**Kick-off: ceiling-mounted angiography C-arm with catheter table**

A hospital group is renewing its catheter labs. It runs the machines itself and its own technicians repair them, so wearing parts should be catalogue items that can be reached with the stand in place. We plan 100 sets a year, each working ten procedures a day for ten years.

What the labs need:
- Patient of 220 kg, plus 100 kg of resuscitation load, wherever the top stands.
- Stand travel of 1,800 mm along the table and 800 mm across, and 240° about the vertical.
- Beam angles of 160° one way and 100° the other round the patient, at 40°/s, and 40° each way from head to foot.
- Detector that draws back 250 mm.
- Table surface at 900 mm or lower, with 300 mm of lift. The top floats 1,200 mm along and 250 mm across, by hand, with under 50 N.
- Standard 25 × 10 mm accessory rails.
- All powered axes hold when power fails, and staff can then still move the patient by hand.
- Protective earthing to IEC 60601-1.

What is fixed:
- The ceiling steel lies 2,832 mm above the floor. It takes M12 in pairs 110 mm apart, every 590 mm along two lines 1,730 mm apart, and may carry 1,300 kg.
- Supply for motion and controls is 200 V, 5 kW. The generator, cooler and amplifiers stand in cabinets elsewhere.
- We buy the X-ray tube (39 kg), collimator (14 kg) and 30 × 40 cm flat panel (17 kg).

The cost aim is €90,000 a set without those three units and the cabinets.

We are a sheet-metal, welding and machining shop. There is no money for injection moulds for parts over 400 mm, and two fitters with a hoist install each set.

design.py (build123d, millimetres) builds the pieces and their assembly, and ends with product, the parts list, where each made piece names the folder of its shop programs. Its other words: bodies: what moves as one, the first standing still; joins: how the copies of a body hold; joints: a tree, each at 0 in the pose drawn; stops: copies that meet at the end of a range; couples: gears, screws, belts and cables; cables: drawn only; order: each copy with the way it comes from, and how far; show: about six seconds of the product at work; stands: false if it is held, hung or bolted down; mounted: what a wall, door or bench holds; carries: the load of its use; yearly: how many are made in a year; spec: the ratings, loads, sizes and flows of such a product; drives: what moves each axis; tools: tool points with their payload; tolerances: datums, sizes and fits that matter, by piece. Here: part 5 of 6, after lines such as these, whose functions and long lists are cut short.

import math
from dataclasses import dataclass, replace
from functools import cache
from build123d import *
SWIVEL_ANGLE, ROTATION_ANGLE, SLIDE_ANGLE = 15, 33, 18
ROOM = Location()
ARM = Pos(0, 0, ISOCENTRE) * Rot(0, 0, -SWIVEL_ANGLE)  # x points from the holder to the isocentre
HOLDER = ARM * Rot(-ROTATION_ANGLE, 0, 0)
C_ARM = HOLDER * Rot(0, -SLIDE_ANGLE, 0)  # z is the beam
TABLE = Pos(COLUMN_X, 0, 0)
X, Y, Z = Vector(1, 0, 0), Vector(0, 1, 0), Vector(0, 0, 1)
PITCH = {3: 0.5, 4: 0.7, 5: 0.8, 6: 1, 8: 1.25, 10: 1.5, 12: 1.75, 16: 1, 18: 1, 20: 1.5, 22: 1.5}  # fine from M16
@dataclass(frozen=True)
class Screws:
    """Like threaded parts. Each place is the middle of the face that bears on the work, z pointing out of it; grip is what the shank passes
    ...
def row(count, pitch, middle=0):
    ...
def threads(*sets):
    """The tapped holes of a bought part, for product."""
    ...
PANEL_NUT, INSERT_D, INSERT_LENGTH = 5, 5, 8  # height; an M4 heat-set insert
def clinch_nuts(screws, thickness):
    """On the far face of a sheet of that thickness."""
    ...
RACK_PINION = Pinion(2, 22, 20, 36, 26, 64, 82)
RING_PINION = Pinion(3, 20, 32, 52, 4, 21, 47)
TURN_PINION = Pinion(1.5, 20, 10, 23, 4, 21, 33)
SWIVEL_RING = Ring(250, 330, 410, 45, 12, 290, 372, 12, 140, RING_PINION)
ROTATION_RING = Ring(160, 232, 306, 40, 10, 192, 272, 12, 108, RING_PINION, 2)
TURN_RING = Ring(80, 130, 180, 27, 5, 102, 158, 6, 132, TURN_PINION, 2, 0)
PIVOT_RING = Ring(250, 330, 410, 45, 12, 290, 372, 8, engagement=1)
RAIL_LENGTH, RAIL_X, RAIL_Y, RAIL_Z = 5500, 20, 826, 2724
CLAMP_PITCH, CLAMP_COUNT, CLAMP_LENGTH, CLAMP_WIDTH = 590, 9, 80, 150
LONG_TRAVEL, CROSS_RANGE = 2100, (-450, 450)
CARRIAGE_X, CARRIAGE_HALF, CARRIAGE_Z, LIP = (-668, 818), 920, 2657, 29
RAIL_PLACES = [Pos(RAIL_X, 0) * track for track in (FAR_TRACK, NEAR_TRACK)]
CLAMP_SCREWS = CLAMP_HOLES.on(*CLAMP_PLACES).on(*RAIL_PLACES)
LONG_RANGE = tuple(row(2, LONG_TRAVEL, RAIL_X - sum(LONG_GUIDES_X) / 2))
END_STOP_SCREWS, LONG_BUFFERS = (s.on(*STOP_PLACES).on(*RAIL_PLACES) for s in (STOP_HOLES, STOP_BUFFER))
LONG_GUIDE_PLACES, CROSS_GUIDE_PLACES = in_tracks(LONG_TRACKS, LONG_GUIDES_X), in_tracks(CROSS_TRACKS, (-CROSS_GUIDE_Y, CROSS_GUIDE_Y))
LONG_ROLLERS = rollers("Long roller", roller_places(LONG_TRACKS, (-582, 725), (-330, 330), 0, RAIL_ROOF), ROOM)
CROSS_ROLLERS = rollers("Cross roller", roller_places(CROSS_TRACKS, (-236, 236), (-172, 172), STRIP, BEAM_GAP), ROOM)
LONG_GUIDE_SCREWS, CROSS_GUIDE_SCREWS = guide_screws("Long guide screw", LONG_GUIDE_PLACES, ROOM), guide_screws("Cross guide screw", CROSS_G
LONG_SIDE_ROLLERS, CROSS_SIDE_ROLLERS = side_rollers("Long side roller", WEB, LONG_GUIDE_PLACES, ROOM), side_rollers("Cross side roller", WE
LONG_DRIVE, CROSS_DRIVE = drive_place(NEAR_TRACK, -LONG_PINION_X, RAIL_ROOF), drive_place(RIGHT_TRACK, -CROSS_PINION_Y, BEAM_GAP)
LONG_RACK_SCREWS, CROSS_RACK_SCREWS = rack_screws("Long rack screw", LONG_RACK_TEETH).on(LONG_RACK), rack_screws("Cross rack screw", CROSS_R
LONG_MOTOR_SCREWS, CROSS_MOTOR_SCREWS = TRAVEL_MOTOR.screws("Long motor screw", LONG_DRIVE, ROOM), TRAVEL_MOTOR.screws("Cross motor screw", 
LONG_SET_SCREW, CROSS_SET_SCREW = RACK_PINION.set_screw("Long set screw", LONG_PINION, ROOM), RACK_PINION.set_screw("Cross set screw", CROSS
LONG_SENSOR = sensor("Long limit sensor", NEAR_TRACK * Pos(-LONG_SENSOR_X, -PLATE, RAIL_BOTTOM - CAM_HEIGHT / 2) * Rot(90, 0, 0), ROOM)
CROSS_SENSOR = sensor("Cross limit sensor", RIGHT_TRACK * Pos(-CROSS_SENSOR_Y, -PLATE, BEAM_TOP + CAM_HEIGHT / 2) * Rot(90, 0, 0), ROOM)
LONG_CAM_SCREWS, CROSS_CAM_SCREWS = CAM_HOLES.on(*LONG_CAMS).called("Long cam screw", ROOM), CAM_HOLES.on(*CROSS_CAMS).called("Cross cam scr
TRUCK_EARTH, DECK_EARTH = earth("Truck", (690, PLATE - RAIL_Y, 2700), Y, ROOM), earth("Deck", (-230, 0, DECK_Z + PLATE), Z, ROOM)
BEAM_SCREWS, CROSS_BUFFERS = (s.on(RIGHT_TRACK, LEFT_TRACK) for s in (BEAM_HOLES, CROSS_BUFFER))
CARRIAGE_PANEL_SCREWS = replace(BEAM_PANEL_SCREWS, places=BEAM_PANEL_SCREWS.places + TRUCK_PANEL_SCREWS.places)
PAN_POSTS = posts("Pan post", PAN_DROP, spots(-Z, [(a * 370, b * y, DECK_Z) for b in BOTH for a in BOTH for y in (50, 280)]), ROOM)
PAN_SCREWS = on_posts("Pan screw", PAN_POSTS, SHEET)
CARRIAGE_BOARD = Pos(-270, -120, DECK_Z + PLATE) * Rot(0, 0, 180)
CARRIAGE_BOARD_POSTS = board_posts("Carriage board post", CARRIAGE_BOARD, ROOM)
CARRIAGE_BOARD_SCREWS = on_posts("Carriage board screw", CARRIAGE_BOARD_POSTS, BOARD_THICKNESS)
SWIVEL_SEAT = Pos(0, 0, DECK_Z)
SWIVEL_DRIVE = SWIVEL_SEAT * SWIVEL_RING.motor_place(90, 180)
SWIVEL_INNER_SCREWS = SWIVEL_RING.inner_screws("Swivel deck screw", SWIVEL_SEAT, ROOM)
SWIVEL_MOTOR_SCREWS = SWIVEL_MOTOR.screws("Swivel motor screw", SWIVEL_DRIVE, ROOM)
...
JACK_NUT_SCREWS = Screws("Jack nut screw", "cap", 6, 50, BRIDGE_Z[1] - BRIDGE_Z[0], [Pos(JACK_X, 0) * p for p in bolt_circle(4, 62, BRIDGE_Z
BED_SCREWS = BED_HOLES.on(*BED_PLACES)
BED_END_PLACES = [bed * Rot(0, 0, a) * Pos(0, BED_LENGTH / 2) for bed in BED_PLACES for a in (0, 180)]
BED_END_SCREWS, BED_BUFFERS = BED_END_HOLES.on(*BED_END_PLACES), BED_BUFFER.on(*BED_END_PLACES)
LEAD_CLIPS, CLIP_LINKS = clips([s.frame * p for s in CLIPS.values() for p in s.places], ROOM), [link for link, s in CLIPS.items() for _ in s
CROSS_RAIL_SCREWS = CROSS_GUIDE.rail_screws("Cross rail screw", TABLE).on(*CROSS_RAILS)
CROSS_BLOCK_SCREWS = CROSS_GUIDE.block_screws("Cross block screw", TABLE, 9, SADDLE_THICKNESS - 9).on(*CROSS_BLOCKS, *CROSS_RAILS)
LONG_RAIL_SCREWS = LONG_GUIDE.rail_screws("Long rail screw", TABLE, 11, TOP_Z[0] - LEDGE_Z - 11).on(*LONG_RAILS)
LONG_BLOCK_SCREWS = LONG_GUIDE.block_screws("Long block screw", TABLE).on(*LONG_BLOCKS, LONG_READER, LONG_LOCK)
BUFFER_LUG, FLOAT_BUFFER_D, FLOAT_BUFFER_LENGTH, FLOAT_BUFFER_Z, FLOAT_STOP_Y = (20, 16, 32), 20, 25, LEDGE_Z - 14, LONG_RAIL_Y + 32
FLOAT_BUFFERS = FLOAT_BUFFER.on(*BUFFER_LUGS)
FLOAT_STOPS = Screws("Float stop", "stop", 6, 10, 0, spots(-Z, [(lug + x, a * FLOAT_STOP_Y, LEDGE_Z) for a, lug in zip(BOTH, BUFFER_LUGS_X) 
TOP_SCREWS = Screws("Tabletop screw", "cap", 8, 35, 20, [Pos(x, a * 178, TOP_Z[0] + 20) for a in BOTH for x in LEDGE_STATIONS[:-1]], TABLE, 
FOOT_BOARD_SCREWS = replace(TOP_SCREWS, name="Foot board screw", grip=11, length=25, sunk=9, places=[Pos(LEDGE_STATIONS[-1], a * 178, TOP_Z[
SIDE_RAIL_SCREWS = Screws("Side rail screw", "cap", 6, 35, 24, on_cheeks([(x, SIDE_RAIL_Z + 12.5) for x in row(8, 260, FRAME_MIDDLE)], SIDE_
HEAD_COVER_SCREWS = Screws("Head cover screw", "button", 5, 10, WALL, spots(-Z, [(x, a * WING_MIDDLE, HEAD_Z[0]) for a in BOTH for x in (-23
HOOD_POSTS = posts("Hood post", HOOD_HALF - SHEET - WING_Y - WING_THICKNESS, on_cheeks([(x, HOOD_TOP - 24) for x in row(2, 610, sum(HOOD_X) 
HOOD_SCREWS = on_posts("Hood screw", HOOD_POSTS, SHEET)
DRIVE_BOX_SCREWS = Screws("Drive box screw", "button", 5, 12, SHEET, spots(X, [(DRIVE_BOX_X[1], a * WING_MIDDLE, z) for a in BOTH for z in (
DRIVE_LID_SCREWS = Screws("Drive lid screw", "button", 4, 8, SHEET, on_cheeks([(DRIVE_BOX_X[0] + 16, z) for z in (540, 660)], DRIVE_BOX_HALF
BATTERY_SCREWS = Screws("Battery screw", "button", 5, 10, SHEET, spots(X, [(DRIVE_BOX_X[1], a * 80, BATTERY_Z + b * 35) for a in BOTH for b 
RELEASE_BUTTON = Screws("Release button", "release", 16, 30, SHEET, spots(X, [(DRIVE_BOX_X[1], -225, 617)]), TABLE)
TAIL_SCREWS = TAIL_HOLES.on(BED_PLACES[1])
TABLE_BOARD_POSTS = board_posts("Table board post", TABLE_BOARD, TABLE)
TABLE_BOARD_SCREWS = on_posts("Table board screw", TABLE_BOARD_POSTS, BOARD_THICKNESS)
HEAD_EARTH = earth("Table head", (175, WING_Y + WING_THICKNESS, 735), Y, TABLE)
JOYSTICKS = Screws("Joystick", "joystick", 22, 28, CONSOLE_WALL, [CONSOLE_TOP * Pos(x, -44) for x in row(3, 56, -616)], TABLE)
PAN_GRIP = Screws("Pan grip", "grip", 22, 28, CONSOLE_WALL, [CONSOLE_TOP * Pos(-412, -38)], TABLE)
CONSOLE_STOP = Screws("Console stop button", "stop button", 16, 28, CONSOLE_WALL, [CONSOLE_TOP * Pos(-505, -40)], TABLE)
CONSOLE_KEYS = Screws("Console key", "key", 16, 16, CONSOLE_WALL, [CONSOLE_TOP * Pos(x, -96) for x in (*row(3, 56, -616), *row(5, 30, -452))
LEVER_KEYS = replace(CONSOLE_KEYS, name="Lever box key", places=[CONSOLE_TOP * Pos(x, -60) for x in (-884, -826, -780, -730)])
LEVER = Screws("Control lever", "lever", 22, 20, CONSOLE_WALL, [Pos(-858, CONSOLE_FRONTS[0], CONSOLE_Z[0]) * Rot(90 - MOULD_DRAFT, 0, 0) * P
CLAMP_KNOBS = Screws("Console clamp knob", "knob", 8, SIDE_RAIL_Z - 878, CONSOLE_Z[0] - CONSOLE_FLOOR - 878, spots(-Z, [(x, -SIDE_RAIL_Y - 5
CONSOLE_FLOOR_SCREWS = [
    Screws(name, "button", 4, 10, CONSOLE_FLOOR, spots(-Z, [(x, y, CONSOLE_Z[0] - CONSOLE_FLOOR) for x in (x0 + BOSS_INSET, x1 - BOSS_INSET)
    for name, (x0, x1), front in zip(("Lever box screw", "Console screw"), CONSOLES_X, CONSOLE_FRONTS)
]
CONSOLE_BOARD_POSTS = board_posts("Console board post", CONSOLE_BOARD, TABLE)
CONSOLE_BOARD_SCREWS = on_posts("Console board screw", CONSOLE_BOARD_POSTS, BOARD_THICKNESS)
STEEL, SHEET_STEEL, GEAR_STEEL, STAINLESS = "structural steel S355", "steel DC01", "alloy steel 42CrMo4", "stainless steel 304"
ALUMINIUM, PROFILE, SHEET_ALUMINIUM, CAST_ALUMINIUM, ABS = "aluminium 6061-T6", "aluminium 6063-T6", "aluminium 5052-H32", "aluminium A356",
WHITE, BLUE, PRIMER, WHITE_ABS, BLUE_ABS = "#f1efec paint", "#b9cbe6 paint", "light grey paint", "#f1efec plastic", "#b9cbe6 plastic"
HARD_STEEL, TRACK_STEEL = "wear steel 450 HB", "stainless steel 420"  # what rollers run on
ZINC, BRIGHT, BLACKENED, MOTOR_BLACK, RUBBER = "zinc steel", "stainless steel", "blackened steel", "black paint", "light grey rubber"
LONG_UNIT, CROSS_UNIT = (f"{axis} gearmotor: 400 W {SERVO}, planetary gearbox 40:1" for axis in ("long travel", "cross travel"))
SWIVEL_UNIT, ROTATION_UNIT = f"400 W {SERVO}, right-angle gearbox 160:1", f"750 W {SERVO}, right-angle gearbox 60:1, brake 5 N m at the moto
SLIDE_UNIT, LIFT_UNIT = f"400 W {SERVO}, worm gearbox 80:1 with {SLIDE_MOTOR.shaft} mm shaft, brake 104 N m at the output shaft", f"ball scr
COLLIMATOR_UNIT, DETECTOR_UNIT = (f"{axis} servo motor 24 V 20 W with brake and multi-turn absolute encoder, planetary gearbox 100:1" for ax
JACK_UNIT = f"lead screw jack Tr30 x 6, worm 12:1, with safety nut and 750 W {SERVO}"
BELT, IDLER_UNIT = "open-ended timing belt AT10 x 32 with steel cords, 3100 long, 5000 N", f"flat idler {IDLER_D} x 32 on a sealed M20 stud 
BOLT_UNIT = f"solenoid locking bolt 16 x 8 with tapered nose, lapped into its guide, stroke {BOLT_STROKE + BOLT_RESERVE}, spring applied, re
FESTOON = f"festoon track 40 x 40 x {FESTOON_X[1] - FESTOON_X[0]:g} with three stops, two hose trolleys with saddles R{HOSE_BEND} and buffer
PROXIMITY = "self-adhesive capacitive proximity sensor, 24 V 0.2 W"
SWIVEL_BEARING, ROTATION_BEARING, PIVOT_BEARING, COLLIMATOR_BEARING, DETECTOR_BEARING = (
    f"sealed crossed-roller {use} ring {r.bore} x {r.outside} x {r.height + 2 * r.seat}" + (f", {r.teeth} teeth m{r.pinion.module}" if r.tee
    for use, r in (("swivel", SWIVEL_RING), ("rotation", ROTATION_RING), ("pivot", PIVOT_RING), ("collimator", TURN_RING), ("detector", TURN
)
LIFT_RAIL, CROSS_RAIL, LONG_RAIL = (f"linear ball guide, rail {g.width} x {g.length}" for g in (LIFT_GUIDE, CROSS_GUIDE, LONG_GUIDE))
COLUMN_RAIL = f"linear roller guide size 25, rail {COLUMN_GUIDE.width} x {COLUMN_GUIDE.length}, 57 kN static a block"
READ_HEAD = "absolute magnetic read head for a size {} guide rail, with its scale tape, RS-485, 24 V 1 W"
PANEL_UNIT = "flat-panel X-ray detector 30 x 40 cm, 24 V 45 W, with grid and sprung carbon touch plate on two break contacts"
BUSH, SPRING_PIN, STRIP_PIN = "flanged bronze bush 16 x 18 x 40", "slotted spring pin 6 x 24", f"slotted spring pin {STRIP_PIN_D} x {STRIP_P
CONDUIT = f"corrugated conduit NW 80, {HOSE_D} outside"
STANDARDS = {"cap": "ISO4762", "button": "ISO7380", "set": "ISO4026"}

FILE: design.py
FITTINGS = {  # what it is sold as, and its finish
    "post": ("hexagon spacer M{d} x {height:.0f}, male and female", ZINC),
    "roller": ("stud track roller 52 x 24, short stud M20, sealed, with lockable eccentric", BRIGHT),
    "side roller": ("stud track roller 22 x 12, M10, sealed, with lockable eccentric", BRIGHT),
    "buffer": ("rubber buffer with stud M{d}, {height:.0f} high", "black plastic"),
    "float buffer": (f"rubber buffer {FLOAT_BUFFER_D} x {FLOAT_BUFFER_LENGTH}, 70 Shore A, with steel face and stud M{{d}}", "black plastic"),
    "stop": ("hardened steel stop pin with stud M{d}, {height:.0f} high", BLACKENED),
    "shoulder": ("shoulder screw 16 x {height:.0f}, M12, with locking patch", WHITE),
    "earth": ("earth stud M6 with ring lug, toothed washer and nut", "brass"),
    "clip": ("cable clamp for 11 mm with stud M5", "light grey plastic"),
    "sensor": ("inductive sensor M18, range 5 mm, 24 V 0.3 W", "chrome"),
    "tooth sensor": ("Hall gear-tooth sensor M18, 24 V 0.3 W", "chrome"),
    "angle sensor": ("absolute magnetic angle sensor M18 with its scale ring, RS-485, 24 V 1 W", "chrome"),
    "release": ("sealed latching push button 16 mm, two make contacts, 24 V 2 A", "#e0b020 plastic"),
    "key": ("sealed push button 16 mm, 5 V", "light grey plastic"),
    "stop button": ("emergency stop button 16 mm, two break contacts, 24 V", "#c0281e plastic"),
    "joystick": ("Hall joystick 22 mm, two axes, 5 V 0.1 W, with 24 V enable switch in its head", "#8d96a3 plastic"),
    "grip": ("panning grip with release switch 22 mm, 5 V", WHITE_ABS),
    "lever": ("Hall control lever 22 mm, two axes, 5 V 0.1 W, with 24 V enable switch", WHITE_ABS),
    "knob": ("clamping knob 44, M8", "dark grey plastic"),
}


def made(name, count, material, finish, folder=None):
    return name, count, {"folder": folder or name.lower().replace(" ", "_"), "material": material, "finish": finish}


def bought(name, count, sold_as, finish, **words):
    return name, count, {"bought": sold_as, "finish": finish, **words}


def grommet(g):
    return f"rubber cable sleeve for a hole of {g.hole:g}, bore {g.bore:g}, {g.length:g} long"


def thread(d, top, length):
    return {"male": True, "d": d, "pitch": PITCH[d], "from": [0, 0, top], "to": [0, 0, top - length]}


def nut_thread(d):
    return [dict(thread(d, PANEL_NUT, PANEL_NUT), male=False)]


def catalogued(s):
    """Socket cap screws are class 12.9; they, stop pins, rollers' studs, posts and set screws go in with medium threadlocker."""
    if s.kind in STANDARDS:
        return bought(s.name, len(s.places), f"{STANDARDS[s.kind]} M{s.d}x{s.length:g}", WHITE if s.kind == "button" else BLACKENED)
    sold_as, finish = FITTINGS[s.kind]
    socket = [dict(thread(s.d, s.height, min(s.height - 1, 2 * s.d)), male=False)] if s.kind == "post" else []
    return bought(s.name, len(s.places), sold_as.format(d=s.d, height=s.height), finish, threads=[thread(s.d, 0, s.length), *socket])


LINKS = {
    "room": [
        made("Far rail", 1, PROFILE, WHITE),
        made("Near rail", 1, PROFILE, WHITE),
        made("Rail strip", 2, HARD_STEEL, "steel"),
        bought("Rail pin", 2, STRIP_PIN, BLACKENED),
        made("Long cam", 2, STEEL, ZINC, "limit_cam"),
        bought("Festoon track", 1, FESTOON, ZINC),
        made("Rail clamp", 18, STEEL, WHITE),
        made("End stop", 4, STEEL, ZINC),
        bought("Long rack", 1, "toothed rack m2, 20 x 20, 2193 long, drilled", BLACKENED),
        bought("Hose outlet", 1, f"straight flange fitting for {CONDUIT}", WHITE_ABS, material="PA6"),
        made("Floor plate", 1, STEEL, ZINC),
        bought("Floor grommet", 1, grommet(FLOOR_GROMMET), RUBBER, material="rubber EPDM"),
        bought("Pivot outer ring", 1, PIVOT_BEARING, BRIGHT),
        CLAMP_SCREWS, END_STOP_SCREWS, LONG_BUFFERS, LONG_RACK_SCREWS, LONG_CAM_SCREWS, PIVOT_OUTER_SCREWS, PIVOT_STOPS,
    ],
    "first trolley": [
        bought("First trolley", 1, FESTOON, WHITE_ABS, material="PA6"),
    ],
    "second trolley": [
        bought("Second trolley", 1, FESTOON, WHITE_ABS, material="PA6"),
    ],
    "long carriage": [
        made("Far truck", 1, STEEL, WHITE),
        made("Near truck", 1, STEEL, WHITE),
        made("Right cross beam", 1, STEEL, WHITE),
        made("Left cross beam", 1, STEEL, WHITE),
        made("Beam end", 4, STEEL, WHITE),
        made("Beam strip", 2, HARD_STEEL, "steel"),
        bought("Beam pin", 6, STRIP_PIN, BLACKENED),
        made("Cross cam", 2, STEEL, ZINC, "limit_cam"),
        made("Long guide", 4, STEEL, ZINC, "carriage_guide"),
        bought("Cross rack", 1, "toothed rack m2, 20 x 20, 1012 long, drilled", BLACKENED),
        made("Left panel", 1, SHEET_STEEL, WHITE),
        made("Right panel", 1, SHEET_STEEL, WHITE),
        made("End panel", 2, SHEET_STEEL, WHITE),
        bought("Long gearmotor", 1, LONG_UNIT, MOTOR_BLACK, grams=4600),
        LONG_ROLLERS, LONG_SIDE_ROLLERS, LONG_GUIDE_SCREWS, BEAM_SCREWS, CROSS_BUFFERS, CROSS_RACK_SCREWS, CARRIAGE_PANEL_SCREWS,
        LONG_MOTOR_SCREWS, LONG_SENSOR, CROSS_CAM_SCREWS, TRUCK_EARTH,
    ],
    "long pinion": [
        bought("Long output shaft", 1, LONG_UNIT, BRIGHT, grams=300),
        made("Long pinion", 1, GEAR_STEEL, BLACKENED, "rack_pinion"),
        LONG_SET_SCREW,
    ],
    "cross carriage": [
        made("Deck", 1, STEEL, WHITE),
        made("Right deck cheek", 1, STEEL, WHITE),
        made("Left deck cheek", 1, STEEL, WHITE),
        made("Tow arm", 2, STEEL, WHITE),
        made("Cross guide", 4, STEEL, ZINC, "carriage_guide"),
        made("Pan", 2, SHEET_STEEL, WHITE),
        bought("Cross gearmotor", 1, CROSS_UNIT, MOTOR_BLACK, grams=4600),
        bought("Swivel gearmotor", 1, SWIVEL_UNIT, MOTOR_BLACK, grams=7200),
        bought("Swivel inner ring", 1, SWIVEL_BEARING, BRIGHT, threads=threads(SWIVEL_RING.inner_screws())),
        made("Carriage board", 1, "FR4", "green plastic"),
        CARRIAGE_BOARD_POSTS, CARRIAGE_BOARD_SCREWS, CROSS_ROLLERS, CROSS_SIDE_ROLLERS, CROSS_GUIDE_SCREWS, CROSS_MOTOR_SCREWS, CROSS_SENSOR,
        SWIVEL_MOTOR_SCREWS, SWIVEL_INNER_SCREWS, SWIVEL_SENSOR, PAN_POSTS, PAN_SCREWS, DECK_EARTH,
    ],
    "cross pinion": [
        bought("Cross output shaft", 1, CROSS_UNIT, BRIGHT, grams=300),
        made("Cross pinion", 1, GEAR_STEEL, BLACKENED, "rack_pinion"),
        CROSS_SET_SCREW,
    ],
    "swivel pinion": [
        bought("Swivel output shaft", 1, SWIVEL_UNIT, BRIGHT, grams=300),
        made("Swivel pinion", 1, GEAR_STEEL, BLACKENED, "ring_pinion"),
        SWIVEL_SET_SCREW,
    ],

    "arm": [
        made("Head plate", 1, STEEL, PRIMER),
        made("Arm side", 2, STEEL, PRIMER),
        made("Front web", 1, STEEL, PRIMER),
        made("Back web", 1, STEEL, PRIMER),
        made("Foot plate", 1, STEEL, PRIMER),
        made("Box side", 2, SHEET_STEEL, WHITE),
        made("Box hood", 1, SHEET_STEEL, WHITE),
        made("Stub rod", 1, STEEL, WHITE),
        made("Stub knuckle", 1, STEEL, WHITE, "tapped_knuckle"),
        bought("Stub pin", 1, SPRING_PIN, BLACKENED),
        made("Rear bracket", 2, SHEET_STEEL, ZINC),
        bought("Bracket nut", 4, "CLINCH M5", ZINC),
        bought("Hose collar", 1, grommet(HOSE_COLLAR), RUBBER, material="rubber EPDM"),
        bought("Foot grommet", 1, grommet(FOOT_GROMMET), RUBBER, material="rubber EPDM"),
        made("Arm shell", 1, ABS, WHITE_ABS),
        made("Far arm shell", 1, ABS, WHITE_ABS),
        made("Back cover", 1, ABS, BLUE_ABS),
        made("Far back cover", 1, ABS, BLUE_ABS),
        made("Rear cover", 1, ABS, WHITE_ABS),
        made("Far rear cover", 1, ABS, WHITE_ABS),
        bought("Stop button nut", 2, "panel nut M16", ZINC, threads=nut_thread(16)),
        made("Dome", 1, ABS, WHITE_ABS),
        bought("Swivel outer ring", 1, SWIVEL_BEARING, BRIGHT),
        bought("Rotation inner ring", 1, ROTATION_BEARING, BRIGHT, threads=threads(ROTATION_RING.inner_screws())),
        bought("Rotation gearmotor", 1, ROTATION_UNIT, MOTOR_BLACK, grams=11200),
        made("Arm board", 1, "FR4", "green plastic"),
        ARM_BOARD_POSTS, ARM_BOARD_SCREWS, SWIVEL_OUTER_SCREWS, SWIVEL_STOP, ROTATION_INNER_SCREWS, ROTATION_MOTOR_SCREWS, ROTATION_SENSOR, PIVOT_SCREWS[0],
        ARM_SHELL_POSTS, ARM_SHELL_SCREWS, BACK_COVER_POSTS, BACK_COVER_SCREWS, DOME_POSTS, DOME_SCREWS, LOW_BRACKET_POSTS, HIGH_BRACKET_POSTS, BRACKET_SCREWS,
        REAR_COVER_SCREWS, STOP_BUTTONS, FOOT_STOP, ARM_EARTH,
    ],
    "rotation pinion": [
        bought("Rotation output shaft", 1, ROTATION_UNIT, BRIGHT, grams=300),
        made("Rotation pinion", 1, GEAR_STEEL, BLACKENED, "ring_pinion"),
        ROTATION_SET_SCREW,
    ],
    "first rod": [
        made("First rod", 1, STEEL, WHITE),
        made("First knuckle", 1, STEEL, WHITE, "bored_knuckle"),
        made("Middle knuckle", 1, STEEL, WHITE, "tapped_knuckle"),
        bought("Middle pin", 1, SPRING_PIN, BLACKENED),
        bought("First bush", 1, BUSH, "bronze", material="phosphor bronze"),
        made("First hose ring", 1, STEEL, WHITE, "hose_ring"),
        bought("First hose liner", 1, grommet(HOSE_LINER), RUBBER, material="rubber EPDM"),
        PIVOT_SCREWS[1],
    ],
    "second rod": [
        made("Second rod", 1, STEEL, WHITE),
        made("Second knuckle", 1, STEEL, WHITE, "bored_knuckle"),
        bought("Second bush", 1, BUSH, "bronze", material="phosphor bronze"),
        made("Second hose ring", 2, STEEL, WHITE, "hose_ring"),
        bought("Second hose liner", 2, grommet(HOSE_LINER), RUBBER, material="rubber EPDM"),
    ],
    "holder": [
        made("Holder body", 1, CAST_ALUMINIUM, "aluminium"),
        made("Near cheek", 1, STEEL, ZINC),
        made("Far cheek", 1, STEEL, ZINC),
        bought("Cheek dowel", 4, f"hardened dowel pin ISO 8735, {DOWEL_D} m6 x {DOWEL_LENGTH}", "steel"),
        made("C guide", 4, STEEL, ZINC),
        made("Holder cover", 1, ABS, WHITE_ABS),
        made("Far holder cover", 1, ABS, WHITE_ABS),
        bought("Hose elbow", 1, f"90 degree flange fitting for {CONDUIT}", WHITE_ABS, material="PA6"),
        made("Stay foot", 1, STEEL, WHITE),
        made("Stay rod", 1, STEEL, WHITE),
        made("Stay ring", 1, STEEL, WHITE),
        bought("Stay liner", 1, grommet(STAY_LINER), RUBBER, material="rubber EPDM"),
        bought("Cheek grommet", 1, grommet(CHEEK_GROMMET), RUBBER, material="rubber EPDM"),
        made("Idler bar", 1, ALUMINIUM, "aluminium"),
        bought("Idler stud", 2, IDLER_UNIT, BRIGHT, threads=[thread(IDLER_STUDS.d, 0, IDLER_STUDS.length)]),
        bought("Belt bight", 1, BELT, "black plastic", grams=40, material="TPU"),
        bought("Rotation outer ring", 1, ROTATION_BEARING, BRIGHT),
        bought("Slide gearmotor", 1, SLIDE_UNIT, MOTOR_BLACK, grams=6000, threads=threads(SLIDE_MOTOR_SCREWS.seen_from(SLIDE_MOTOR_PLACE))),
        ROTATION_OUTER_SCREWS, ROTATION_STOP, CHEEK_SCREWS, C_ROLLERS, C_SIDE_ROLLERS, C_GUIDE_SCREWS, C_GUIDE_JACKS, SLIDE_MOTOR_SCREWS, HOLDER_COVER_SCREWS, ELBOW_SCREWS,
        STAY_SCREWS, IDLER_BAR_SCREWS, HOLDER_EARTH,
    ],
    "upper idler": [
        bought("Upper idler", 1, IDLER_UNIT, "aluminium", material="aluminium"),
    ],
    "lower idler": [
        bought("Lower idler", 1, IDLER_UNIT, "aluminium", material="aluminium"),
    ],
    "slide pulley": [
        bought("Slide output shaft", 1, SLIDE_UNIT, BRIGHT, grams=300),
        bought("Slide pulley", 1, f"timing pulley AT10 x 32, {PULLEY.teeth} teeth, two flanges, bore {PULLEY.bore} with keyway", "aluminium", grams=1050, threads=threads(SLIDE_SET_SCREW.seen_from(SLIDE_MOTOR_PLACE)), material="aluminium"),
        SLIDE_SET_SCREW,
    ],
    "C": [
        made("C beam", 1, PROFILE, WHITE),
        made("Far track", 1, TRACK_STEEL, "chrome"),
        made("Near track", 1, TRACK_STEEL, "chrome"),
        made("Outer race", 2, TRACK_STEEL, "chrome"),
        bought("Slide belt", 1, BELT, "black plastic", grams=580, material="TPU"),
        bought("Belt grip", 2, f"toothed clamp plate AT10 x 32, {BELT_CLAMP_LENGTH} long", "aluminium", material="aluminium"),
        made("Belt clamp", 2, STAINLESS, WHITE),
        made("Inlet lug", 1, ALUMINIUM, WHITE),
        bought("C grommet", 2, grommet(C_GROMMET), RUBBER, material="rubber EPDM"),
        bought("Lug grommet", 1, grommet(LUG_GROMMET), RUBBER, material="rubber EPDM"),
        bought("Pod grommet", 1, grommet(POD_GROMMET), RUBBER, material="rubber EPDM"),
        bought("Cable duct", 1, "flat cable bushing {} x {}, 33 long".format(*DUCT_SIZE), "light grey plastic", material="PA6"),
        made("End cap", 1, PROFILE, WHITE),
        bought("Ready lamp", 1, "self-adhesive LED indicator panel, green, 24 V 0.5 W", "#8fe3a8 plastic", grams=10),
        made("Tube seat", 1, ALUMINIUM, "aluminium"),
        bought("X-ray tube", 1, "rotating-anode X-ray tube assembly, 125 kV 100 kW, water cooled", "light grey paint", grams=39000, threads=threads(PORT_SCREWS, TUBE_POSTS)),
        made("Port plate", 1, ALUMINIUM, "aluminium"),
        bought("Collimator inner ring", 1, COLLIMATOR_BEARING, BRIGHT, threads=threads(TURN_RING.inner_screws())),
        bought("Collimator gearmotor", 1, COLLIMATOR_UNIT, MOTOR_BLACK, grams=650),
        made("Tube cover", 1, ABS, WHITE_ABS),
        made("Far tube cover", 1, ABS, WHITE_ABS),
        bought("Tube sensor", 2, PROXIMITY, "black plastic", grams=10),
        bought("Hose inlet", 1, f"90 degree swivel bulkhead fitting for {CONDUIT}", WHITE_ABS, material="PA6"),
        made("Near gusset", 1, ALUMINIUM, WHITE),
        made("Far gusset", 1, ALUMINIUM, WHITE),
        made("Gusset front", 1, ALUMINIUM, WHITE),
        made("Gusset top", 1, ALUMINIUM, WHITE),
        made("Gusset floor", 1, ALUMINIUM, WHITE),
        made("Trim weight", 2, STEEL, ZINC),
        made("Pod", 1, ABS, WHITE_ABS),
        made("Lift carrier", 1, ALUMINIUM, "aluminium"),
        made("Nut bracket", 1, ALUMINIUM, "aluminium"),
        bought("Lift nut", 1, LIFT_UNIT, BRIGHT, grams=220),
        bought("Lift block", 4, LIFT_RAIL, BRIGHT),
        made("Pod board", 1, "FR4", "green plastic"),
        POD_BOARD_POSTS, POD_BOARD_SCREWS, BELT_CLAMP_SCREWS, END_CAP_SCREWS, SEAT_SCREWS, TUBE_SCREWS, PORT_SCREWS, COLLIMATOR_INNER_SCREWS,
        COLLIMATOR_MOTOR_SCREWS, TUBE_POSTS, TUBE_COVER_SCREWS, FLOOR_SCREWS, WEIGHT_SCREWS, POD_SCREWS, NUT_BRACKET_SCREWS, LIFT_NUT_SCREWS,
        CARRIER_SCREWS, LIFT_BLOCK_SCREWS, COLLIMATOR_STOPS, TRACK_SCREWS, HEAD_STOPS, FOOT_END_STOPS, INLET_POSTS, INLET_SCREWS, TUBE_EARTH,
    ],
    "collimator pinion": [
        bought("Collimator output shaft", 1, COLLIMATOR_UNIT, BRIGHT, grams=50),
        made("Collimator pinion", 1, GEAR_STEEL, BLACKENED, "turn_pinion"),
        COLLIMATOR_SET_SCREW,
    ],
    "collimator": [
        bought("Collimator outer ring", 1, COLLIMATOR_BEARING, BRIGHT),
        bought("Collimator", 1, "X-ray collimator with motorised blades and filters, 24 V 60 W", "dark grey paint", grams=14000, threads=threads(COLLIMATOR_OUTER_SCREWS, COLLIMATOR_DOG, CAP_SCREWS)),
        made("Collimator cap", 1, ABS, WHITE_ABS),
        bought("Cap sensor", 2, PROXIMITY, "black plastic", grams=10),
        COLLIMATOR_OUTER_SCREWS, COLLIMATOR_DOG, CAP_SCREWS,
    ],
    "lift": [
        made("Lift slide", 1, ALUMINIUM, "aluminium"),
        bought("Lift rail", 2, LIFT_RAIL, BRIGHT, threads=threads(LIFT_GUIDE.rail_screws(grip=11))),
        bought("Lift servo", 1, LIFT_UNIT, MOTOR_BLACK, grams=1500),
        made("Turn plate", 1, ALUMINIUM, "aluminium"),
        bought("Detector inner ring", 1, DETECTOR_BEARING, BRIGHT, threads=threads(TURN_RING.inner_screws())),
        bought("Detector gearmotor", 1, DETECTOR_UNIT, MOTOR_BLACK, grams=650),
        made("Lift cover", 1, ABS, WHITE_ABS),
        made("Far lift cover", 1, ABS, WHITE_ABS),
        made("Lift back", 1, SHEET_STEEL, WHITE),
        LIFT_RAIL_SCREWS, LIFT_STOPS, LIFT_DRIVE_SCREWS, TURN_PLATE_SCREWS, DETECTOR_INNER_SCREWS, DETECTOR_MOTOR_SCREWS, LIFT_POSTS, LIFT_COVER_SCREWS,
        LIFT_BACK_POSTS, LIFT_BACK_SCREWS,
    ],
    "lift screw": [
        bought("Lift screw", 1, LIFT_UNIT, BRIGHT),
    ],
    "detector pinion": [
        bought("Detector output shaft", 1, DETECTOR_UNIT, BRIGHT, grams=50),
        made("Detector pinion", 1, GEAR_STEEL, BLACKENED, "turn_pinion"),
        DETECTOR_SET_SCREW,
    ],
    "detector": [
        bought("Detector outer ring", 1, DETECTOR_BEARING, BRIGHT),
        made("Panel plate", 1, ALUMINIUM, "aluminium"),
        bought("Flat panel", 1, PANEL_UNIT, "light grey paint", grams=16300, threads=threads(PANEL_SCREWS, BEZEL_SCREWS)),
        bought("Keypad", 2, "self-adhesive membrane keypad, two keys, 24 V", "#7f8cc0 plastic", grams=6),
        bought("Bezel sensor", 4, PROXIMITY, "black plastic", grams=10),
        bought("Panel grommet", 1, grommet(PANEL_GROMMET), RUBBER, material="rubber EPDM"),
        made("Detector bezel", 1, ABS, WHITE_ABS),
        made("Detector lid", 1, ABS, WHITE_ABS),
        DETECTOR_OUTER_SCREWS, DETECTOR_STOP, PANEL_SCREWS, LID_SCREWS, BEZEL_SCREWS,
    ],
    "touch plate": [
        bought("Panel face", 1, PANEL_UNIT, "black plastic", grams=700),
    ],
    "table base": [
        made("Base plate", 1, STEEL, PRIMER),
        made("Column", 1, STEEL, PRIMER),
        made("Sleeve bar", 2, STEEL, PRIMER),
        bought("Pivot inner ring", 1, PIVOT_BEARING, BRIGHT, threads=threads(PIVOT_RING.inner_screws())),
        bought("Pivot lock", 1, BOLT_UNIT, ZINC, grams=1400, threads=threads(PIVOT_LOCK_SCREWS.seen_from(PIVOT_LOCK))),
        bought("Jack", 1, JACK_UNIT, MOTOR_BLACK, grams=10500),
        bought("Column block", 8, COLUMN_RAIL, BRIGHT),
        bought("Transformer", 1, "medical isolating transformer 200 V 1.5 kVA with fuses and a 24 V 10 A supply", "dark grey paint", grams=24000, threads=threads(REAR_BOX_POSTS)),
        made("Base cover", 1, ABS, WHITE_ABS),
        made("Rear box", 1, ABS, WHITE_ABS),
        made("Lower sleeve", 2, SHEET_STEEL, WHITE),
        PIVOT_INNER_SCREWS, PIVOT_DOG, PIVOT_LOCK_SCREWS, PIVOT_SENSOR, BASE_EARTH, JACK_SCREWS, COLUMN_BLOCK_SCREWS, TRANSFORMER_SCREWS, BASE_COVER_SCREWS, REAR_BOX_POSTS,
        REAR_BOX_SCREWS, LOWER_SLEEVE_SCREWS,
    ],
    "pivot bolt": [
        bought("Pivot bolt", 1, BOLT_UNIT, BRIGHT),
    ],
    "jack spindle": [
        bought("Jack spindle", 1, JACK_UNIT, BRIGHT),
    ],
    "table head": [
        bought("Jack nut", 1, JACK_UNIT, "bronze", threads=threads(JACK_NUT_SCREWS), material="phosphor bronze"),
        made("Bridge", 1, STEEL, ZINC),
        made("Far wing", 1, STEEL, ZINC),
        made("Near wing", 1, STEEL, ZINC),
        bought("Column rail", 4, COLUMN_RAIL, BRIGHT, threads=threads(COLUMN_GUIDE.rail_screws(grip=COLUMN_RAIL_SCREWS.grip))),
        made("Cross bed", 2, PROFILE, WHITE),
        made("Bed end", 4, ALUMINIUM, WHITE),
        bought("Cross rail", 2, CROSS_RAIL, BRIGHT),
        made("Upper sleeve", 2, SHEET_STEEL, WHITE),
        made("Head cover", 1, ABS, WHITE_ABS),
        made("Far head cover", 1, ABS, WHITE_ABS),
        made("Head hood", 1, SHEET_ALUMINIUM, WHITE),
        made("Drive box", 1, SHEET_STEEL, WHITE),
        bought("Safety mat", 1, "self-adhesive pressure-sensitive safety mat 120 x 540 x 8, break contact, 24 V", RUBBER, grams=450),
        bought("Buffer battery", 1, "sealed buffer battery module 24 V 1.2 Ah, lead-acid, with charger and 4 A fuse", "dark grey paint", grams=1800, threads=threads(BATTERY_SCREWS)),
        bought("Release nut", 1, "panel nut M16", ZINC, threads=nut_thread(16)),
        made("Drive lid", 1, SHEET_STEEL, WHITE),
        bought("Lid nut", 4, "CLINCH M4", ZINC),
        made("Tail cover", 1, SHEET_ALUMINIUM, WHITE),
        made("Table board", 1, "FR4", "green plastic"),
        TABLE_BOARD_POSTS, TABLE_BOARD_SCREWS, JACK_NUT_SCREWS, BRIDGE_SCREWS, COLUMN_RAIL_SCREWS, COLUMN_STOPS, BED_SCREWS, BED_END_SCREWS, CROSS_RAIL_SCREWS,
        UPPER_SLEEVE_POSTS, UPPER_SLEEVE_SCREWS, HEAD_COVER_SCREWS, DRIVE_BOX_SCREWS, DRIVE_LID_SCREWS, TAIL_SCREWS, BED_BUFFERS, LEAD_CLIPS, HEAD_EARTH,
        RELEASE_BUTTON, BATTERY_SCREWS, HOOD_POSTS, HOOD_SCREWS,
    ],
    "saddle": [
        made("Saddle", 1, STEEL, WHITE),
        made("Long rib", 2, STEEL, WHITE),
        made("Cross rib", 3, STEEL, WHITE),
        made("Buffer lug", 2, STEEL, WHITE),
        bought("Saddle grommet", 2, grommet(SADDLE_GROMMET), RUBBER, material="rubber EPDM"),
        bought("Cross block", 4, CROSS_RAIL, BRIGHT, threads=threads(CROSS_GUIDE.block_screws(grip=9))),
        bought("Cross lock", 1, "rail clamp size 20, holding 900 N, spring applied, released by 24 V 8 W", MOTOR_BLACK, threads=threads(CROSS_GUIDE.block_screws(grip=9))),
        bought("Long block", 4, LONG_RAIL, BRIGHT),
        bought("Long lock", 1, "rail clamp size 25, holding 1200 N, spring applied, released by 24 V 8 W", MOTOR_BLACK),
        bought("Long read head", 1, READ_HEAD.format(25), MOTOR_BLACK, grams=350),
        bought("Cross read head", 1, READ_HEAD.format(20), MOTOR_BLACK, grams=250, threads=threads(CROSS_GUIDE.block_screws(grip=9))),
        CROSS_BLOCK_SCREWS, LONG_BLOCK_SCREWS, FLOAT_BUFFERS,
    ],

    "tabletop": [
        bought("Long rail", 2, LONG_RAIL, BRIGHT, threads=threads(LONG_GUIDE.rail_screws(grip=11))),
        made("Top frame", 2, PROFILE, BLUE),
        made("Frame cap", 4, ABS, BLUE_ABS),
        bought("Tabletop", 1, "carbon-fibre catheter tabletop 2950 x 450 with 2 mm skins, rated for 320 kg at full reach", "#2b3440 plastic", grams=19000, material="carbon fibre"),
        made("Mattress", 1, "foam", "#b9cbe6 plastic"),
        made("Foot board", 1, ALUMINIUM, BLUE),
        made("Side rail", 2, STAINLESS, BRIGHT),
        made("Rail spacer", 16, STAINLESS, BRIGHT),
        made("Lever box", 1, ABS, WHITE_ABS),
        made("Console", 1, ABS, WHITE_ABS),
        made("Lever box floor", 1, PROFILE, WHITE),
        made("Console floor", 1, PROFILE, WHITE),
        bought("Key nut", 13, "panel nut M16", ZINC, threads=nut_thread(16)),
        bought("Stick nut", 5, "panel nut M22", ZINC, threads=nut_thread(22)),
        bought("Floor insert", 8, "INSERT M4x8", "brass"),
        bought("Link grommet", 2, grommet(LINK_GROMMET), RUBBER, material="rubber EPDM"),
        bought("Lead grommet", 1, grommet(LEAD_GROMMET), RUBBER, material="rubber EPDM"),
        made("Console board", 1, "FR4", "green plastic"),
        CONSOLE_BOARD_POSTS, CONSOLE_BOARD_SCREWS, LONG_RAIL_SCREWS, FLOAT_STOPS, TOP_SCREWS, FOOT_BOARD_SCREWS, SIDE_RAIL_SCREWS, JOYSTICKS, PAN_GRIP,
        CONSOLE_STOP, CONSOLE_KEYS, LEVER_KEYS, LEVER, CLAMP_KNOBS, CONSOLE_FLOOR_SCREWS[0], CONSOLE_FLOOR_SCREWS[1],
    ],
}  # fmt: skip
PARTS = {link: [catalogued(p) if isinstance(p, Screws) else p for p in parts] for link, parts in LINKS.items()}
COUNTS = {name: count for parts in PARTS.values() for name, count, _ in parts}


def each(*names):
    """Every copy of these pieces; a name that ends in a number is one copy."""
    return [copy for name in names for copy in ([f"{name}-{k + 1}" for k in range(COUNTS[name])] if name in COUNTS else [name])]


def clips_on(link):
    first = CLIP_LINKS.index(link)
    return slice(first, first + CLIP_LINKS.count(link))


LINK_OF = {copy: link for link, parts in PARTS.items() for copy in each(*(name for name, _, _ in parts))} | dict(zip(each("Lead clip"), CLIP_LINKS))  # the clips are spread over five links


def at(frame, point=(0, 0, 0)):
    return [round(v, 3) for v in (frame * Pos(point)).position]


def along(frame, way=Z):
    return [round(v, 6) for v in (frame * Pos(way)).position - frame.position]


# ---------------------------------------------------------------- joints and drives


def joint(name, kind, on, moves, frame, way=Z, limits=None, **words):
    return {"name": name, "type": kind, "on": on, "moves": moves, "at": at(frame), "axis": along(frame, way), **({"range": list(limits)} if limits else {}), **words}


def rotor(name, on, frame):
    return joint(name, "hinge", on, name, frame)


UPRIGHT = {"swivel": SWIVEL_ANGLE, "rotation": ROTATION_ANGLE, "C slide": -SLIDE_ANGLE}
BESIDE, PARKED = UPRIGHT | {"swivel": SWIVEL_ANGLE - 90}, {"long travel": LONG_RANGE[0]}  # where the C clears the table
JOINTS = [
    joint("long travel", "slide", "room", "long carriage", Pos(0, 0, RAIL_Z), X, LONG_RANGE, after=BESIDE),
    joint("cross travel", "slide", "long carriage", "cross carriage", Pos(0, 0, CARRIAGE_Z), Y, CROSS_RANGE),
    joint("swivel", "hinge", "cross carriage", "arm", SWIVEL_SEAT, Z, row(2, 2 * SWIVEL_SWING, SWIVEL_ANGLE)),
    joint("rotation", "hinge", "arm", "holder", ARM * Pos(FOOT_PLATE_X, 0), X, [a + ROTATION_ANGLE for a in ROTATION_RANGE], after=PARKED),
    joint("C slide", "hinge", "holder", "C", HOLDER, -Y, [a - SLIDE_ANGLE for a in SLIDE_SWING], after=PARKED),
    joint("detector lift", "slide", "C", "lift", C_ARM * Pos(SLIDE_X, 0, LIFT_NUT_Z[1]), Z, LIFT_RANGE),
    joint("detector turn", "hinge", "lift", "detector", C_ARM * DETECTOR_SEAT, Z, TURN_RANGE),
    joint("touch plate", "slide", "detector", "touch plate", C_ARM * Pos(0, 0, FACE_Z), Z, (0, TOUCH_STROKE), holds_by=["Flat panel-1", "Panel face-1"]),  # by the springs inside the unit
    joint("collimator turn", "hinge", "C", "collimator", C_ARM * COLLIMATOR_SEAT, Z, TURN_RANGE),
    joint("table pivot", "hinge", "room", "table base", TABLE * PIVOT_SEAT, Z, PIVOT_RANGE, after={"pivot bolt": BOLT_STROKE}, holds_by=["Pivot bolt-1", "Floor plate-1"]),
    joint("pivot bolt", "slide", "table base", "pivot bolt", TABLE * PIVOT_LOCK * Pos(LOCK_X[0], 0, sum(BOLT_Z) / 2), X, (0, BOLT_STROKE), holds_by=["Pivot lock-1", "Pivot bolt-1"]),  # by the spring inside the unit
    joint("table lift", "slide", "table base", "table head", TABLE * Pos(GUIDE_X, 0, COLUMN_TOP), Z, TABLE_LIFT_RANGE, after=PARKED),
    joint("cross float", "slide", "table head", "saddle", TABLE * Pos(0, 0, SADDLE_Z), Y, FLOAT_CROSS, holds_by=["Cross lock-1", "Cross rail-2"]),
    joint("long float", "slide", "saddle", "tabletop", TABLE * Pos(0, 0, LEDGE_Z), X, FLOAT_LONG, after=PARKED, holds_by=["Long lock-1", "Long rail-2"]),
    joint("first rod", "hinge", "arm", "first rod", ARM * Pos(PIVOTS[0], 0, ROD_Z[0]), Z, (-ROD_SWING, ROD_SWING), holds_by="load"),
    joint("second rod", "hinge", "first rod", "second rod", ARM * Pos(PIVOTS[1], 0, ROD_Z[1]), Z, (-ROD_SWING, ROD_SWING), holds_by="load"),
    joint("first trolley", "slide", "room", "first trolley", TROLLEYS[0] * Pos(0, 0, -FESTOON_SIDE / 2), X, TROLLEY_RANGES[0], holds_by="load"),
    joint("second trolley", "slide", "room", "second trolley", TROLLEYS[1] * Pos(0, 0, -FESTOON_SIDE / 2), -X, TROLLEY_RANGES[1], holds_by="load"),
    rotor("long pinion", "long carriage", LONG_DRIVE),
    rotor("cross pinion", "cross carriage", CROSS_DRIVE),
    rotor("swivel pinion", "cross carriage", SWIVEL_DRIVE),
    rotor("rotation pinion", "arm", ARM * ROTATION_DRIVE),
    rotor("slide pulley", "holder", HOLDER * SLIDE_MOTOR_PLACE),
    rotor("upper idler", "holder", HOLDER * IDLER_PLACES[0]),
    rotor("lower idler", "holder", HOLDER * IDLER_PLACES[1]),
    rotor("lift screw", "lift", C_ARM * LIFT_SCREW_PLACE),
    rotor("detector pinion", "lift", C_ARM * DETECTOR_DRIVE),
    rotor("collimator pinion", "C", C_ARM * COLLIMATOR_DRIVE),
    rotor("jack spindle", "table base", TABLE * JACK_PLACE),
]


def couple(follows, drive, ratio, follower, driver, **words):
    return {"follows": follows, "drive": drive, "ratio": ratio, "between": [follower + "-1", driver + "-1"], **words}


RACK_FEED = math.radians(RACK_PINION.radius)  # mm a degree
CORD_R = BELT_R - BELT_BACK + BELT_CORD
COUPLES = [
    couple("long pinion", "long travel", 1 / RACK_FEED, "Long pinion", "Long rack"),
    couple("cross pinion", "cross travel", 1 / RACK_FEED, "Cross pinion", "Cross rack"),
    couple("swivel pinion", "swivel", SWIVEL_RING.teeth / RING_PINION.teeth, "Swivel pinion", "Swivel outer ring"),
    couple("rotation pinion", "rotation", -ROTATION_RING.teeth / RING_PINION.teeth, "Rotation pinion", "Rotation outer ring"),
    {"follows": "slide pulley", "drive": "C slide", "ratio": -CORD_R / PULLEY.radius, "cable": True},  # the open belt pulls all three wheels round
    *({"follows": name, "drive": "C slide", "ratio": CORD_R / (IDLER_D / 2 + BELT_BACK - BELT_CORD), "cable": True} for name in ("upper idler", "lower idler")),
    couple("lift screw", "detector lift", -360 / LIFT_LEAD, "Lift screw", "Lift nut", unit=True),
    couple("detector pinion", "detector turn", TURN_RING.teeth / TURN_PINION.teeth, "Detector pinion", "Detector outer ring"),
    couple("collimator pinion", "collimator turn", TURN_RING.teeth / TURN_PINION.teeth, "Collimator pinion", "Collimator outer ring"),
    couple("jack spindle", "table lift", -360 / JACK_LEAD, "Jack spindle", "Jack nut", unit=True),
    {"follows": "first trolley", "drive": "second trolley", "ratio": 0.5, "cable": True},  # the hose draws it along, and its two loops share the travel
]


def drive(name, case, output, rated, peak, speed):
    return {"joint": name, "by": [case + "-1", output + "-1"], "rated": rated, "peak": peak, "speed": speed, "brake": True}


def geared(name, unit, *ratings):
    return drive(name, unit + " gearmotor", unit + " output shaft", *ratings)


DRIVES = [
    geared("long travel", "Long", 800, 2000, 150),
    geared("cross travel", "Cross", 600, 2000, 100),
    geared("swivel", "Swivel", 600, 1500, 10),
    geared("rotation", "Rotation", 690, 1700, 50),
    geared("C slide", "Slide", 900, 2200, 15),
    drive("detector lift", "Lift servo", "Lift screw", 600, 1250, 80),
    geared("detector turn", "Detector", 15, 30, 20),
    geared("collimator turn", "Collimator", 15, 30, 20),
    drive("table lift", "Jack", "Jack spindle", 7000, 14000, 15),
]


def stops(name, limits, *pairs):
    return [{"joint": name, "at": limit, "between": list(pair)} for limit, pair in zip(limits, pairs)]


STOPS = [
    *stops("long travel", LONG_RANGE, ("Long guide-1", "Long buffer-2"), ("Long guide-2", "Long buffer-1")),
    *stops("cross travel", CROSS_RANGE, ("Cross guide-1", "Cross buffer-2"), ("Cross guide-2", "Cross buffer-1")),
    *stops("detector lift", LIFT_RANGE, ("Lift stop-2", "Lift block-4"), ("Lift stop-1", "Lift block-3")),
    *stops("touch plate", (0, TOUCH_STROKE), *2 * [("Panel face-1", "Flat panel-1")]),
    *stops("table pivot", PIVOT_RANGE, ("Pivot dog-1", "Pivot stop-1"), ("Pivot dog-1", "Pivot stop-2")),
    *stops("table lift", TABLE_LIFT_RANGE, ("Column stop-2", "Column block-2"), ("Column stop-1", "Column block-1")),
    *stops("cross float", FLOAT_CROSS, ("Cross block-1", "Cross float buffer-2"), ("Cross block-2", "Cross float buffer-1")),
    *stops("long float", FLOAT_LONG, ("Float stop-2", "Long float buffer-2"), ("Float stop-1", "Long float buffer-1")),
    *stops("pivot bolt", (0, BOLT_STROKE), ("Pivot bolt-1", "Floor plate-1"), ("Pivot bolt-1", "Pivot lock-1")),
    *stops("first trolley", TROLLEY_RANGES[0], *2 * [("First trolley-1", "Festoon track-1")]),
    *stops("second trolley", TROLLEY_RANGES[1], *2 * [("Second trolley-1", "Festoon track-1")]),
    *stops("first rod", (-ROD_SWING, ROD_SWING), *2 * [("First knuckle-1", "Stub pin-1")]),
    *stops("second rod", (-ROD_SWING, ROD_SWING), *2 * [("Second knuckle-1", "Middle pin-1")]),
]


def joined(how, first, *others):
    return [[a, b, how] for a in each(first) for b in each(*others)]


SLEEVED = [
    ("Hose collar", ["Box hood"]), ("First hose liner", ["First hose ring"]), ("Second hose liner", ["Second hose ring"]), ("Stay liner", ["Stay ring"]),
    ("Foot grommet", ["Foot plate"]), ("Cheek grommet", ["Far cheek"]), ("Lug grommet", ["Inlet lug"]), ("C grommet", 2 * ["C beam"]), ("Pod grommet", ["Far gusset"]),
    ("Panel grommet", ["Panel plate"]), ("Saddle grommet", 2 * ["Saddle"]), ("Link grommet", ["Lever box", "Console"]), ("Lead grommet", ["Console"]),
    ("Floor grommet", ["Floor plate"]),
]  # fmt: skip
JOINS = [
    *joined("press", "Rail pin-1", "Far rail", "Rail strip-1"), *joined("press", "Rail pin-2", "Near rail", "Rail strip-2"),
    *(join for k, pin in enumerate(each("Beam pin")) for join in joined("press", pin, ("Right cross beam", "Left cross beam")[k // 3], f"Beam strip-{k // 3 + 1}")),
    *joined("glue", "Right cross beam", "Beam strip-1"), *joined("glue", "Left cross beam", "Beam strip-2"),
    *joined("weld", "Right cross beam", "Beam end-1", "Beam end-2"), *joined("weld", "Left cross beam", "Beam end-3", "Beam end-4"),
    *joined("weld", "Deck", "Right deck cheek", "Left deck cheek", "Tow arm-2"), *joined("weld", "Tow arm-1", "Right deck cheek"),
    *joined("weld", "Arm side", "Head plate", "Front web", "Back web", "Foot plate"),
    *joined("weld", "Box side", "Back web", "Box hood"), *joined("weld", "Stub rod", "Box hood", "Stub knuckle"),
    *joined("weld", "First rod", "First knuckle", "Middle knuckle", "First hose ring"), *joined("weld", "Second rod", "Second knuckle", "Second hose ring"),
    *joined("weld", "Stay rod", "Stay foot", "Stay ring"),
    *joined("press", "Cheek dowel", "Holder body"),
    *joined("press", "Stub pin", "Stub knuckle"), *joined("press", "Middle pin", "Middle knuckle"),
    *joined("press", "First bush", "First knuckle"), *joined("press", "Second bush", "Second knuckle"),
    *joined("glue", "C beam", "Far track", "Near track", "Outer race"), *joined("weld", "Inlet lug", "C beam"),
    *joined("glue", "Collimator cap", "Cap sensor"), *joined("glue", "Detector bezel", "Bezel sensor"),
    *joined("glue", "Ready lamp", "End cap"), *joined("glue", "Detector lid", "Keypad"), *joined("glue", "Cable duct", "Gusset front"),
    *joined("glue", "Tube cover", "Tube sensor-1"), *joined("glue", "Far tube cover", "Tube sensor-2"),
    *joined("weld", "Near gusset", "C beam", "Gusset front", "Gusset top"), *joined("weld", "Far gusset", "C beam", "Gusset front", "Gusset top"),
    *joined("weld", "Base plate", "Column", "Sleeve bar"), *joined("weld", "Saddle", "Long rib", "Cross rib", "Buffer lug"), *joined("weld", "Long rib", "Cross rib"),
    *joined("glue", "Safety mat", "Drive box"),
    *joined("glue", "Top frame-1", "Frame cap-2", "Frame cap-4"), *joined("glue", "Top frame-2", "Frame cap-1", "Frame cap-3"),
    *joined("glue", "Mattress", "Tabletop"),  # it lies in a wipeable cover on hook-and-loop tape
    *joined("press", "Rear bracket-1", "Bracket nut-1", "Bracket nut-2"), *joined("press", "Rear bracket-2", "Bracket nut-3", "Bracket nut-4"), *joined("press", "Drive lid", "Lid nut"),
    *([sleeve, host, "press"] for sleeves, hosts in SLEEVED for sleeve, host in zip(each(sleeves), each(*hosts))),
    *joined("press", "Lever box", *each("Floor insert")[:4]), *joined("press", "Console", *each("Floor insert")[4:]),  # they are set in hot
]  # fmt: skip

# ---------------------------------------------------------------- order of assembly


def put(names, way=None, travel=600, frame=ROOM, **words):
    names = each(*([names] if isinstance(names, str) else names))
    return [{"put": names, **({"from": along(frame, way), "travel": travel} if way else {}), **words}]


def screw(*sets, only=slice(None), singly=False, clear=5):
    """One step for each way from which the parts of a set go in, or one for each part where room is short."""
    steps = []
    for s in sets:
        ways, travel = {}, s.length + s.sunk + s.height * (s.kind == "shoulder") + clear
        for name, place in list(zip(each(s.name), s.places))[only]:
            ways.setdefault((singly and name, *(round(v, 4) + 0 for v in along(s.frame * place))), []).append(name)
        steps += [{"put": names, "from": list(way[1:]), "travel": travel} for way, names in ways.items()]
    return steps


def each_from(name, places, frame, travel=40, only=slice(None), way=Z):
    """Copies that each come from the z of their own place."""
    return [step for copy, place in list(zip(each(name), places))[only] for step in put(copy, way, travel, frame * place)]


def group(name, *steps):
    return [{"group": name, "steps": sum(steps, [])}]


def pair(near, far, frame, travel=400):
    return put(near, -Y, travel, frame) + put(far, Y, travel, frame)


def halves(name, frame):
    return pair(name, "Far " + name.lower(), frame)


def board(name, place, spacers, screws):
    return screw(spacers) + put(name + " board", Z, 20, spacers.frame * place) + screw(screws)


def motor(name, place, set_screw, screws, wheel="pinion", clear=5):
    """The pinion is keyed on the bench and goes in with its gearmotor."""
    place = set_screw.frame * place
    unit = group(name + " drive", put([name + " gearmotor", name + " output shaft"]), put(f"{name} {wheel}", Z, 80, place), screw(set_screw))
    return unit + (put(f"@{name} drive", -Z, 100, place) + screw(screws, singly=True, clear=clear) if screws else [])


def ring(name):
    return [name + " inner ring", name + " outer ring"]


def guides(name, places, frame, screws, side, first=0, count=4):
    blocks = sum((put(f"{name}-{k + 1}", Y, 70, frame * places[k]) for k in range(first, first + count)), [])
    return blocks + screw(screws, only=slice(2 * first, 2 * (first + count))) + screw(side, only=slice(first, first + count))


def cheek(name, k):
    return put(name) + screw(C_ROLLERS, only=slice(4 * k, 4 * k + 4)) + guides("C guide", C_GUIDE_PLACES, HOLDER, C_GUIDE_SCREWS, C_SIDE_ROLLERS, 2 * k, 2)


def end_stop(k):
    name = f"End stop-{k + 1}"
    return group(name, put(name), screw(LONG_BUFFERS, only=slice(k, k + 1))) + put("@" + name, -Y, 100, RAIL_PLACES[k // 2])


def bed_end(k):
    name = f"Bed end-{k + 1}"
    return group(name, put(name), screw(BED_BUFFERS, only=slice(k, k + 1))) + put("@" + name, Y, 50, BED_END_PLACES[k])


def rear_bracket(k):
    name, nuts = f"Rear bracket-{k + 1}", each_from("Bracket nut", clinch_nuts(REAR_COVER_SCREWS, BRACKET_THICKNESS), ARM, only=slice(2 * k, 2 * k + 2))
    return group(name, put(name), nuts) + put("@" + name, Z, 50, ARM * REAR_BRACKETS[k])


def rear_cover(name, k):
    return group(name, put(name), screw(STOP_BUTTONS, only=slice(k, k + 1)), put(f"Stop button nut-{k + 1}", -Z, 40, ARM * STOP_BUTTONS.places[k]))


ORDER = [
    *group("far rail", put("Far rail"), put("Rail strip-1", X, RAIL_LENGTH), put("Rail pin-1", -Z, 30), put(each("Rail clamp")[:CLAMP_COUNT], Z, 50), screw(CLAMP_SCREWS, only=slice(2 * CLAMP_COUNT))),
    *group("near rail", put("Near rail"), put("Rail strip-2", X, RAIL_LENGTH), put("Rail pin-2", -Z, 30), put(each("Rail clamp")[CLAMP_COUNT:], Z, 50), screw(CLAMP_SCREWS, only=slice(2 * CLAMP_COUNT, None)), put("Long rack", Y, 90), screw(LONG_RACK_SCREWS),
        put("Long cam", -Z, 30), screw(LONG_CAM_SCREWS)),
    *put("@far rail"), *put("@near rail", -Y, 100),
    *group("right beam", put("Right cross beam"), put("Beam end-1", Y, 50), put("Beam end-2", -Y, 50), put("Beam strip-1", -X, 60), put(each("Beam pin")[:3], -Z, 30), put("Cross rack", -X, 90), screw(CROSS_RACK_SCREWS),
        screw(CROSS_BUFFERS, only=slice(2)), put("Cross cam", Z, 30), screw(CROSS_CAM_SCREWS)),
    *group("left beam", put("Left cross beam"), put("Beam end-3", -Y, 50), put("Beam end-4", Y, 50), put("Beam strip-2", X, 60), put(each("Beam pin")[3:], -Z, 30), screw(CROSS_BUFFERS, only=slice(2, 4))),
    *group(
        "carriage", put("Deck"), put(["Right deck cheek", "Left deck cheek"], Z, 100), put("Tow arm-1", Z, 30), put("Tow arm-2", -X, 30), screw(LEAD_CLIPS, only=clips_on("cross carriage")),
        screw(CROSS_ROLLERS), guides("Cross guide", CROSS_GUIDE_PLACES, ROOM, CROSS_GUIDE_SCREWS, CROSS_SIDE_ROLLERS),
        screw(CROSS_SENSOR, SWIVEL_SENSOR, DECK_EARTH), board("Carriage", CARRIAGE_BOARD, CARRIAGE_BOARD_POSTS, CARRIAGE_BOARD_SCREWS),
        put("@right beam", X, 200), put("@left beam", -X, 200), motor("Cross", CROSS_DRIVE, CROSS_SET_SCREW, CROSS_MOTOR_SCREWS), pair("Near truck", "Far truck", ROOM, 100),
        screw(BEAM_SCREWS, LONG_ROLLERS), guides("Long guide", LONG_GUIDE_PLACES, ROOM, LONG_GUIDE_SCREWS, LONG_SIDE_ROLLERS), screw(LONG_SENSOR, TRUCK_EARTH),
    ),
    *group("first rod", put("First rod"), put("First hose ring", -X, 100, ARM), put("First knuckle", X, 50, ARM), put("Middle knuckle", -X, 50, ARM), put("Middle pin", Z, 60), put("First bush", Z, 60), put("First hose liner", X, 30, ARM)),
    *group("second rod", put("Second rod"), put("Second hose ring", -X, 500, ARM), put("Second knuckle", X, 50, ARM), put("Second bush", -Z, 60), put("Second hose liner", X, 30, ARM)),
    *group(
        "arm", put("Arm side-1"), put(["Head plate", "Front web", "Back web", "Foot plate"], -Y, 500, ARM), put("Arm side-2", -Y, 300, ARM),
        put("Box side", Z, 400), put("Box hood", Z, 400), put("Stub rod", Z, 100), put("Stub knuckle", -X, 100, ARM), put("Stub pin", -Z, 60),
        put("Hose collar", -X, 30, ARM), put("Foot grommet", -X, 40, ARM), screw(SWIVEL_STOP, FOOT_STOP, ARM_EARTH), put(ring("Swivel"), Z, 100), screw(SWIVEL_OUTER_SCREWS),
        put(each("Lead clip")[clips_on("arm")], path=[along(ARM, way) for way in (Y * -20, X * 300)]),
    ),
    *group(  # on the floor, where its screws are reached from above
        "stand", put("@carriage"), put(["Left panel", "Right panel"], -Z, 200), put("End panel", -Z, 200), screw(CARRIAGE_PANEL_SCREWS),
        put("@arm", -Z, 300), screw(SWIVEL_INNER_SCREWS), motor("Swivel", SWIVEL_DRIVE, SWIVEL_SET_SCREW, SWIVEL_MOTOR_SCREWS),
    ),
    *put("@stand", X, RAIL_LENGTH), *(step for k in range(4) for step in end_stop(k)), *screw(END_STOP_SCREWS, singly=True),
    *motor("Long", LONG_DRIVE, LONG_SET_SCREW, LONG_MOTOR_SCREWS, clear=280), *put(["Festoon track", "First trolley", "Second trolley"], Y, 300), *put("Hose outlet", -Z, 100),
    *screw(PAN_POSTS), *put("Pan-1", path=[[0, 20, 0], [0, 0, -4], [0, 500, 0]]), *put("Pan-2", path=[[0, -20, 0], [0, 0, -4], [0, -500, 0]]), *screw(PAN_SCREWS),
    *put("@first rod", -Z, 100), *screw(PIVOT_SCREWS[0]), *put("@second rod", path=[[0, 0, 12], along(ARM, X * -200)]), *screw(PIVOT_SCREWS[1]),
    *motor("Slide", SLIDE_MOTOR_PLACE, SLIDE_SET_SCREW, None, "pulley"),
    *group("near cheek", cheek("Near cheek", 0), put("Idler bar", Y, 50, HOLDER), screw(IDLER_BAR_SCREWS), put(["Idler stud-1", "Upper idler"], Y, 50, HOLDER), put(["Idler stud-2", "Lower idler"], Y, 50, HOLDER)),
    *group("far cheek", cheek("Far cheek", 1), put("Cheek grommet", -Y, 40, HOLDER), screw(HOLDER_EARTH), put("@Slide drive", -Y, 150, HOLDER), screw(SLIDE_MOTOR_SCREWS)),
    *group("holder", put("Holder body"), screw(ROTATION_STOP), put(ring("Rotation"), -X, 100, ARM), screw(ROTATION_OUTER_SCREWS), put("@far cheek", X, 300, HOLDER), put("@near cheek", -Y, 100, HOLDER),
        each_from("Cheek dowel", CHEEK_DOWELS, HOLDER, DOWEL_LENGTH + 5), screw(CHEEK_SCREWS)),
    *put("@holder", X, 300, ARM), *screw(ROTATION_INNER_SCREWS, ROTATION_SENSOR), *motor("Rotation", ROTATION_DRIVE, ROTATION_SET_SCREW, ROTATION_MOTOR_SCREWS),
    *group("C", put("C beam"), pair("Near gusset", "Far gusset", C_ARM, 100), put("Gusset front", X, 100, C_ARM), put("Gusset top", Z, 100, C_ARM), put("Inlet lug", Z, 50, C_ARM),
        pair(["Near track", "Outer race-2"], ["Far track", "Outer race-1"], C_ARM, 100), screw(TRACK_SCREWS, HEAD_STOPS), each_from("C grommet", C_MOUTHS, C_ARM, 25), put(["Lug grommet", "Pod grommet"], Y, 30, C_ARM), put("Cable duct", -X, 40, C_ARM)),
    *put("@C", X, 100, ARM, turn={"at": at(ARM), "axis": along(HOLDER, Y), "angle": C_END + SLIDE_ANGLE - SADDLE_SPAN[0] + 5}),

    *each_from("Belt grip", BELT_CLAMP_PLACES, C_ARM, 30), *put("Belt bight", in_place="threaded"), *put("Slide belt", in_place="wound"), *each_from("Belt clamp", BELT_CLAMP_PLACES, C_ARM, 30), *screw(BELT_CLAMP_SCREWS),
    *screw(C_GUIDE_JACKS, FOOT_END_STOPS), *put("End cap", Z, 100, C_ARM * END_CAP_PLACE), *screw(END_CAP_SCREWS), *put("Ready lamp", Z, 30, C_ARM * END_CAP_PLACE * READY_LAMP),
    *put("Tube seat", Z, 100, C_ARM), *screw(SEAT_SCREWS, TUBE_EARTH), *put("X-ray tube", Z, 200, C_ARM), *screw(TUBE_SCREWS, singly=True), *screw(TUBE_POSTS, INLET_POSTS),
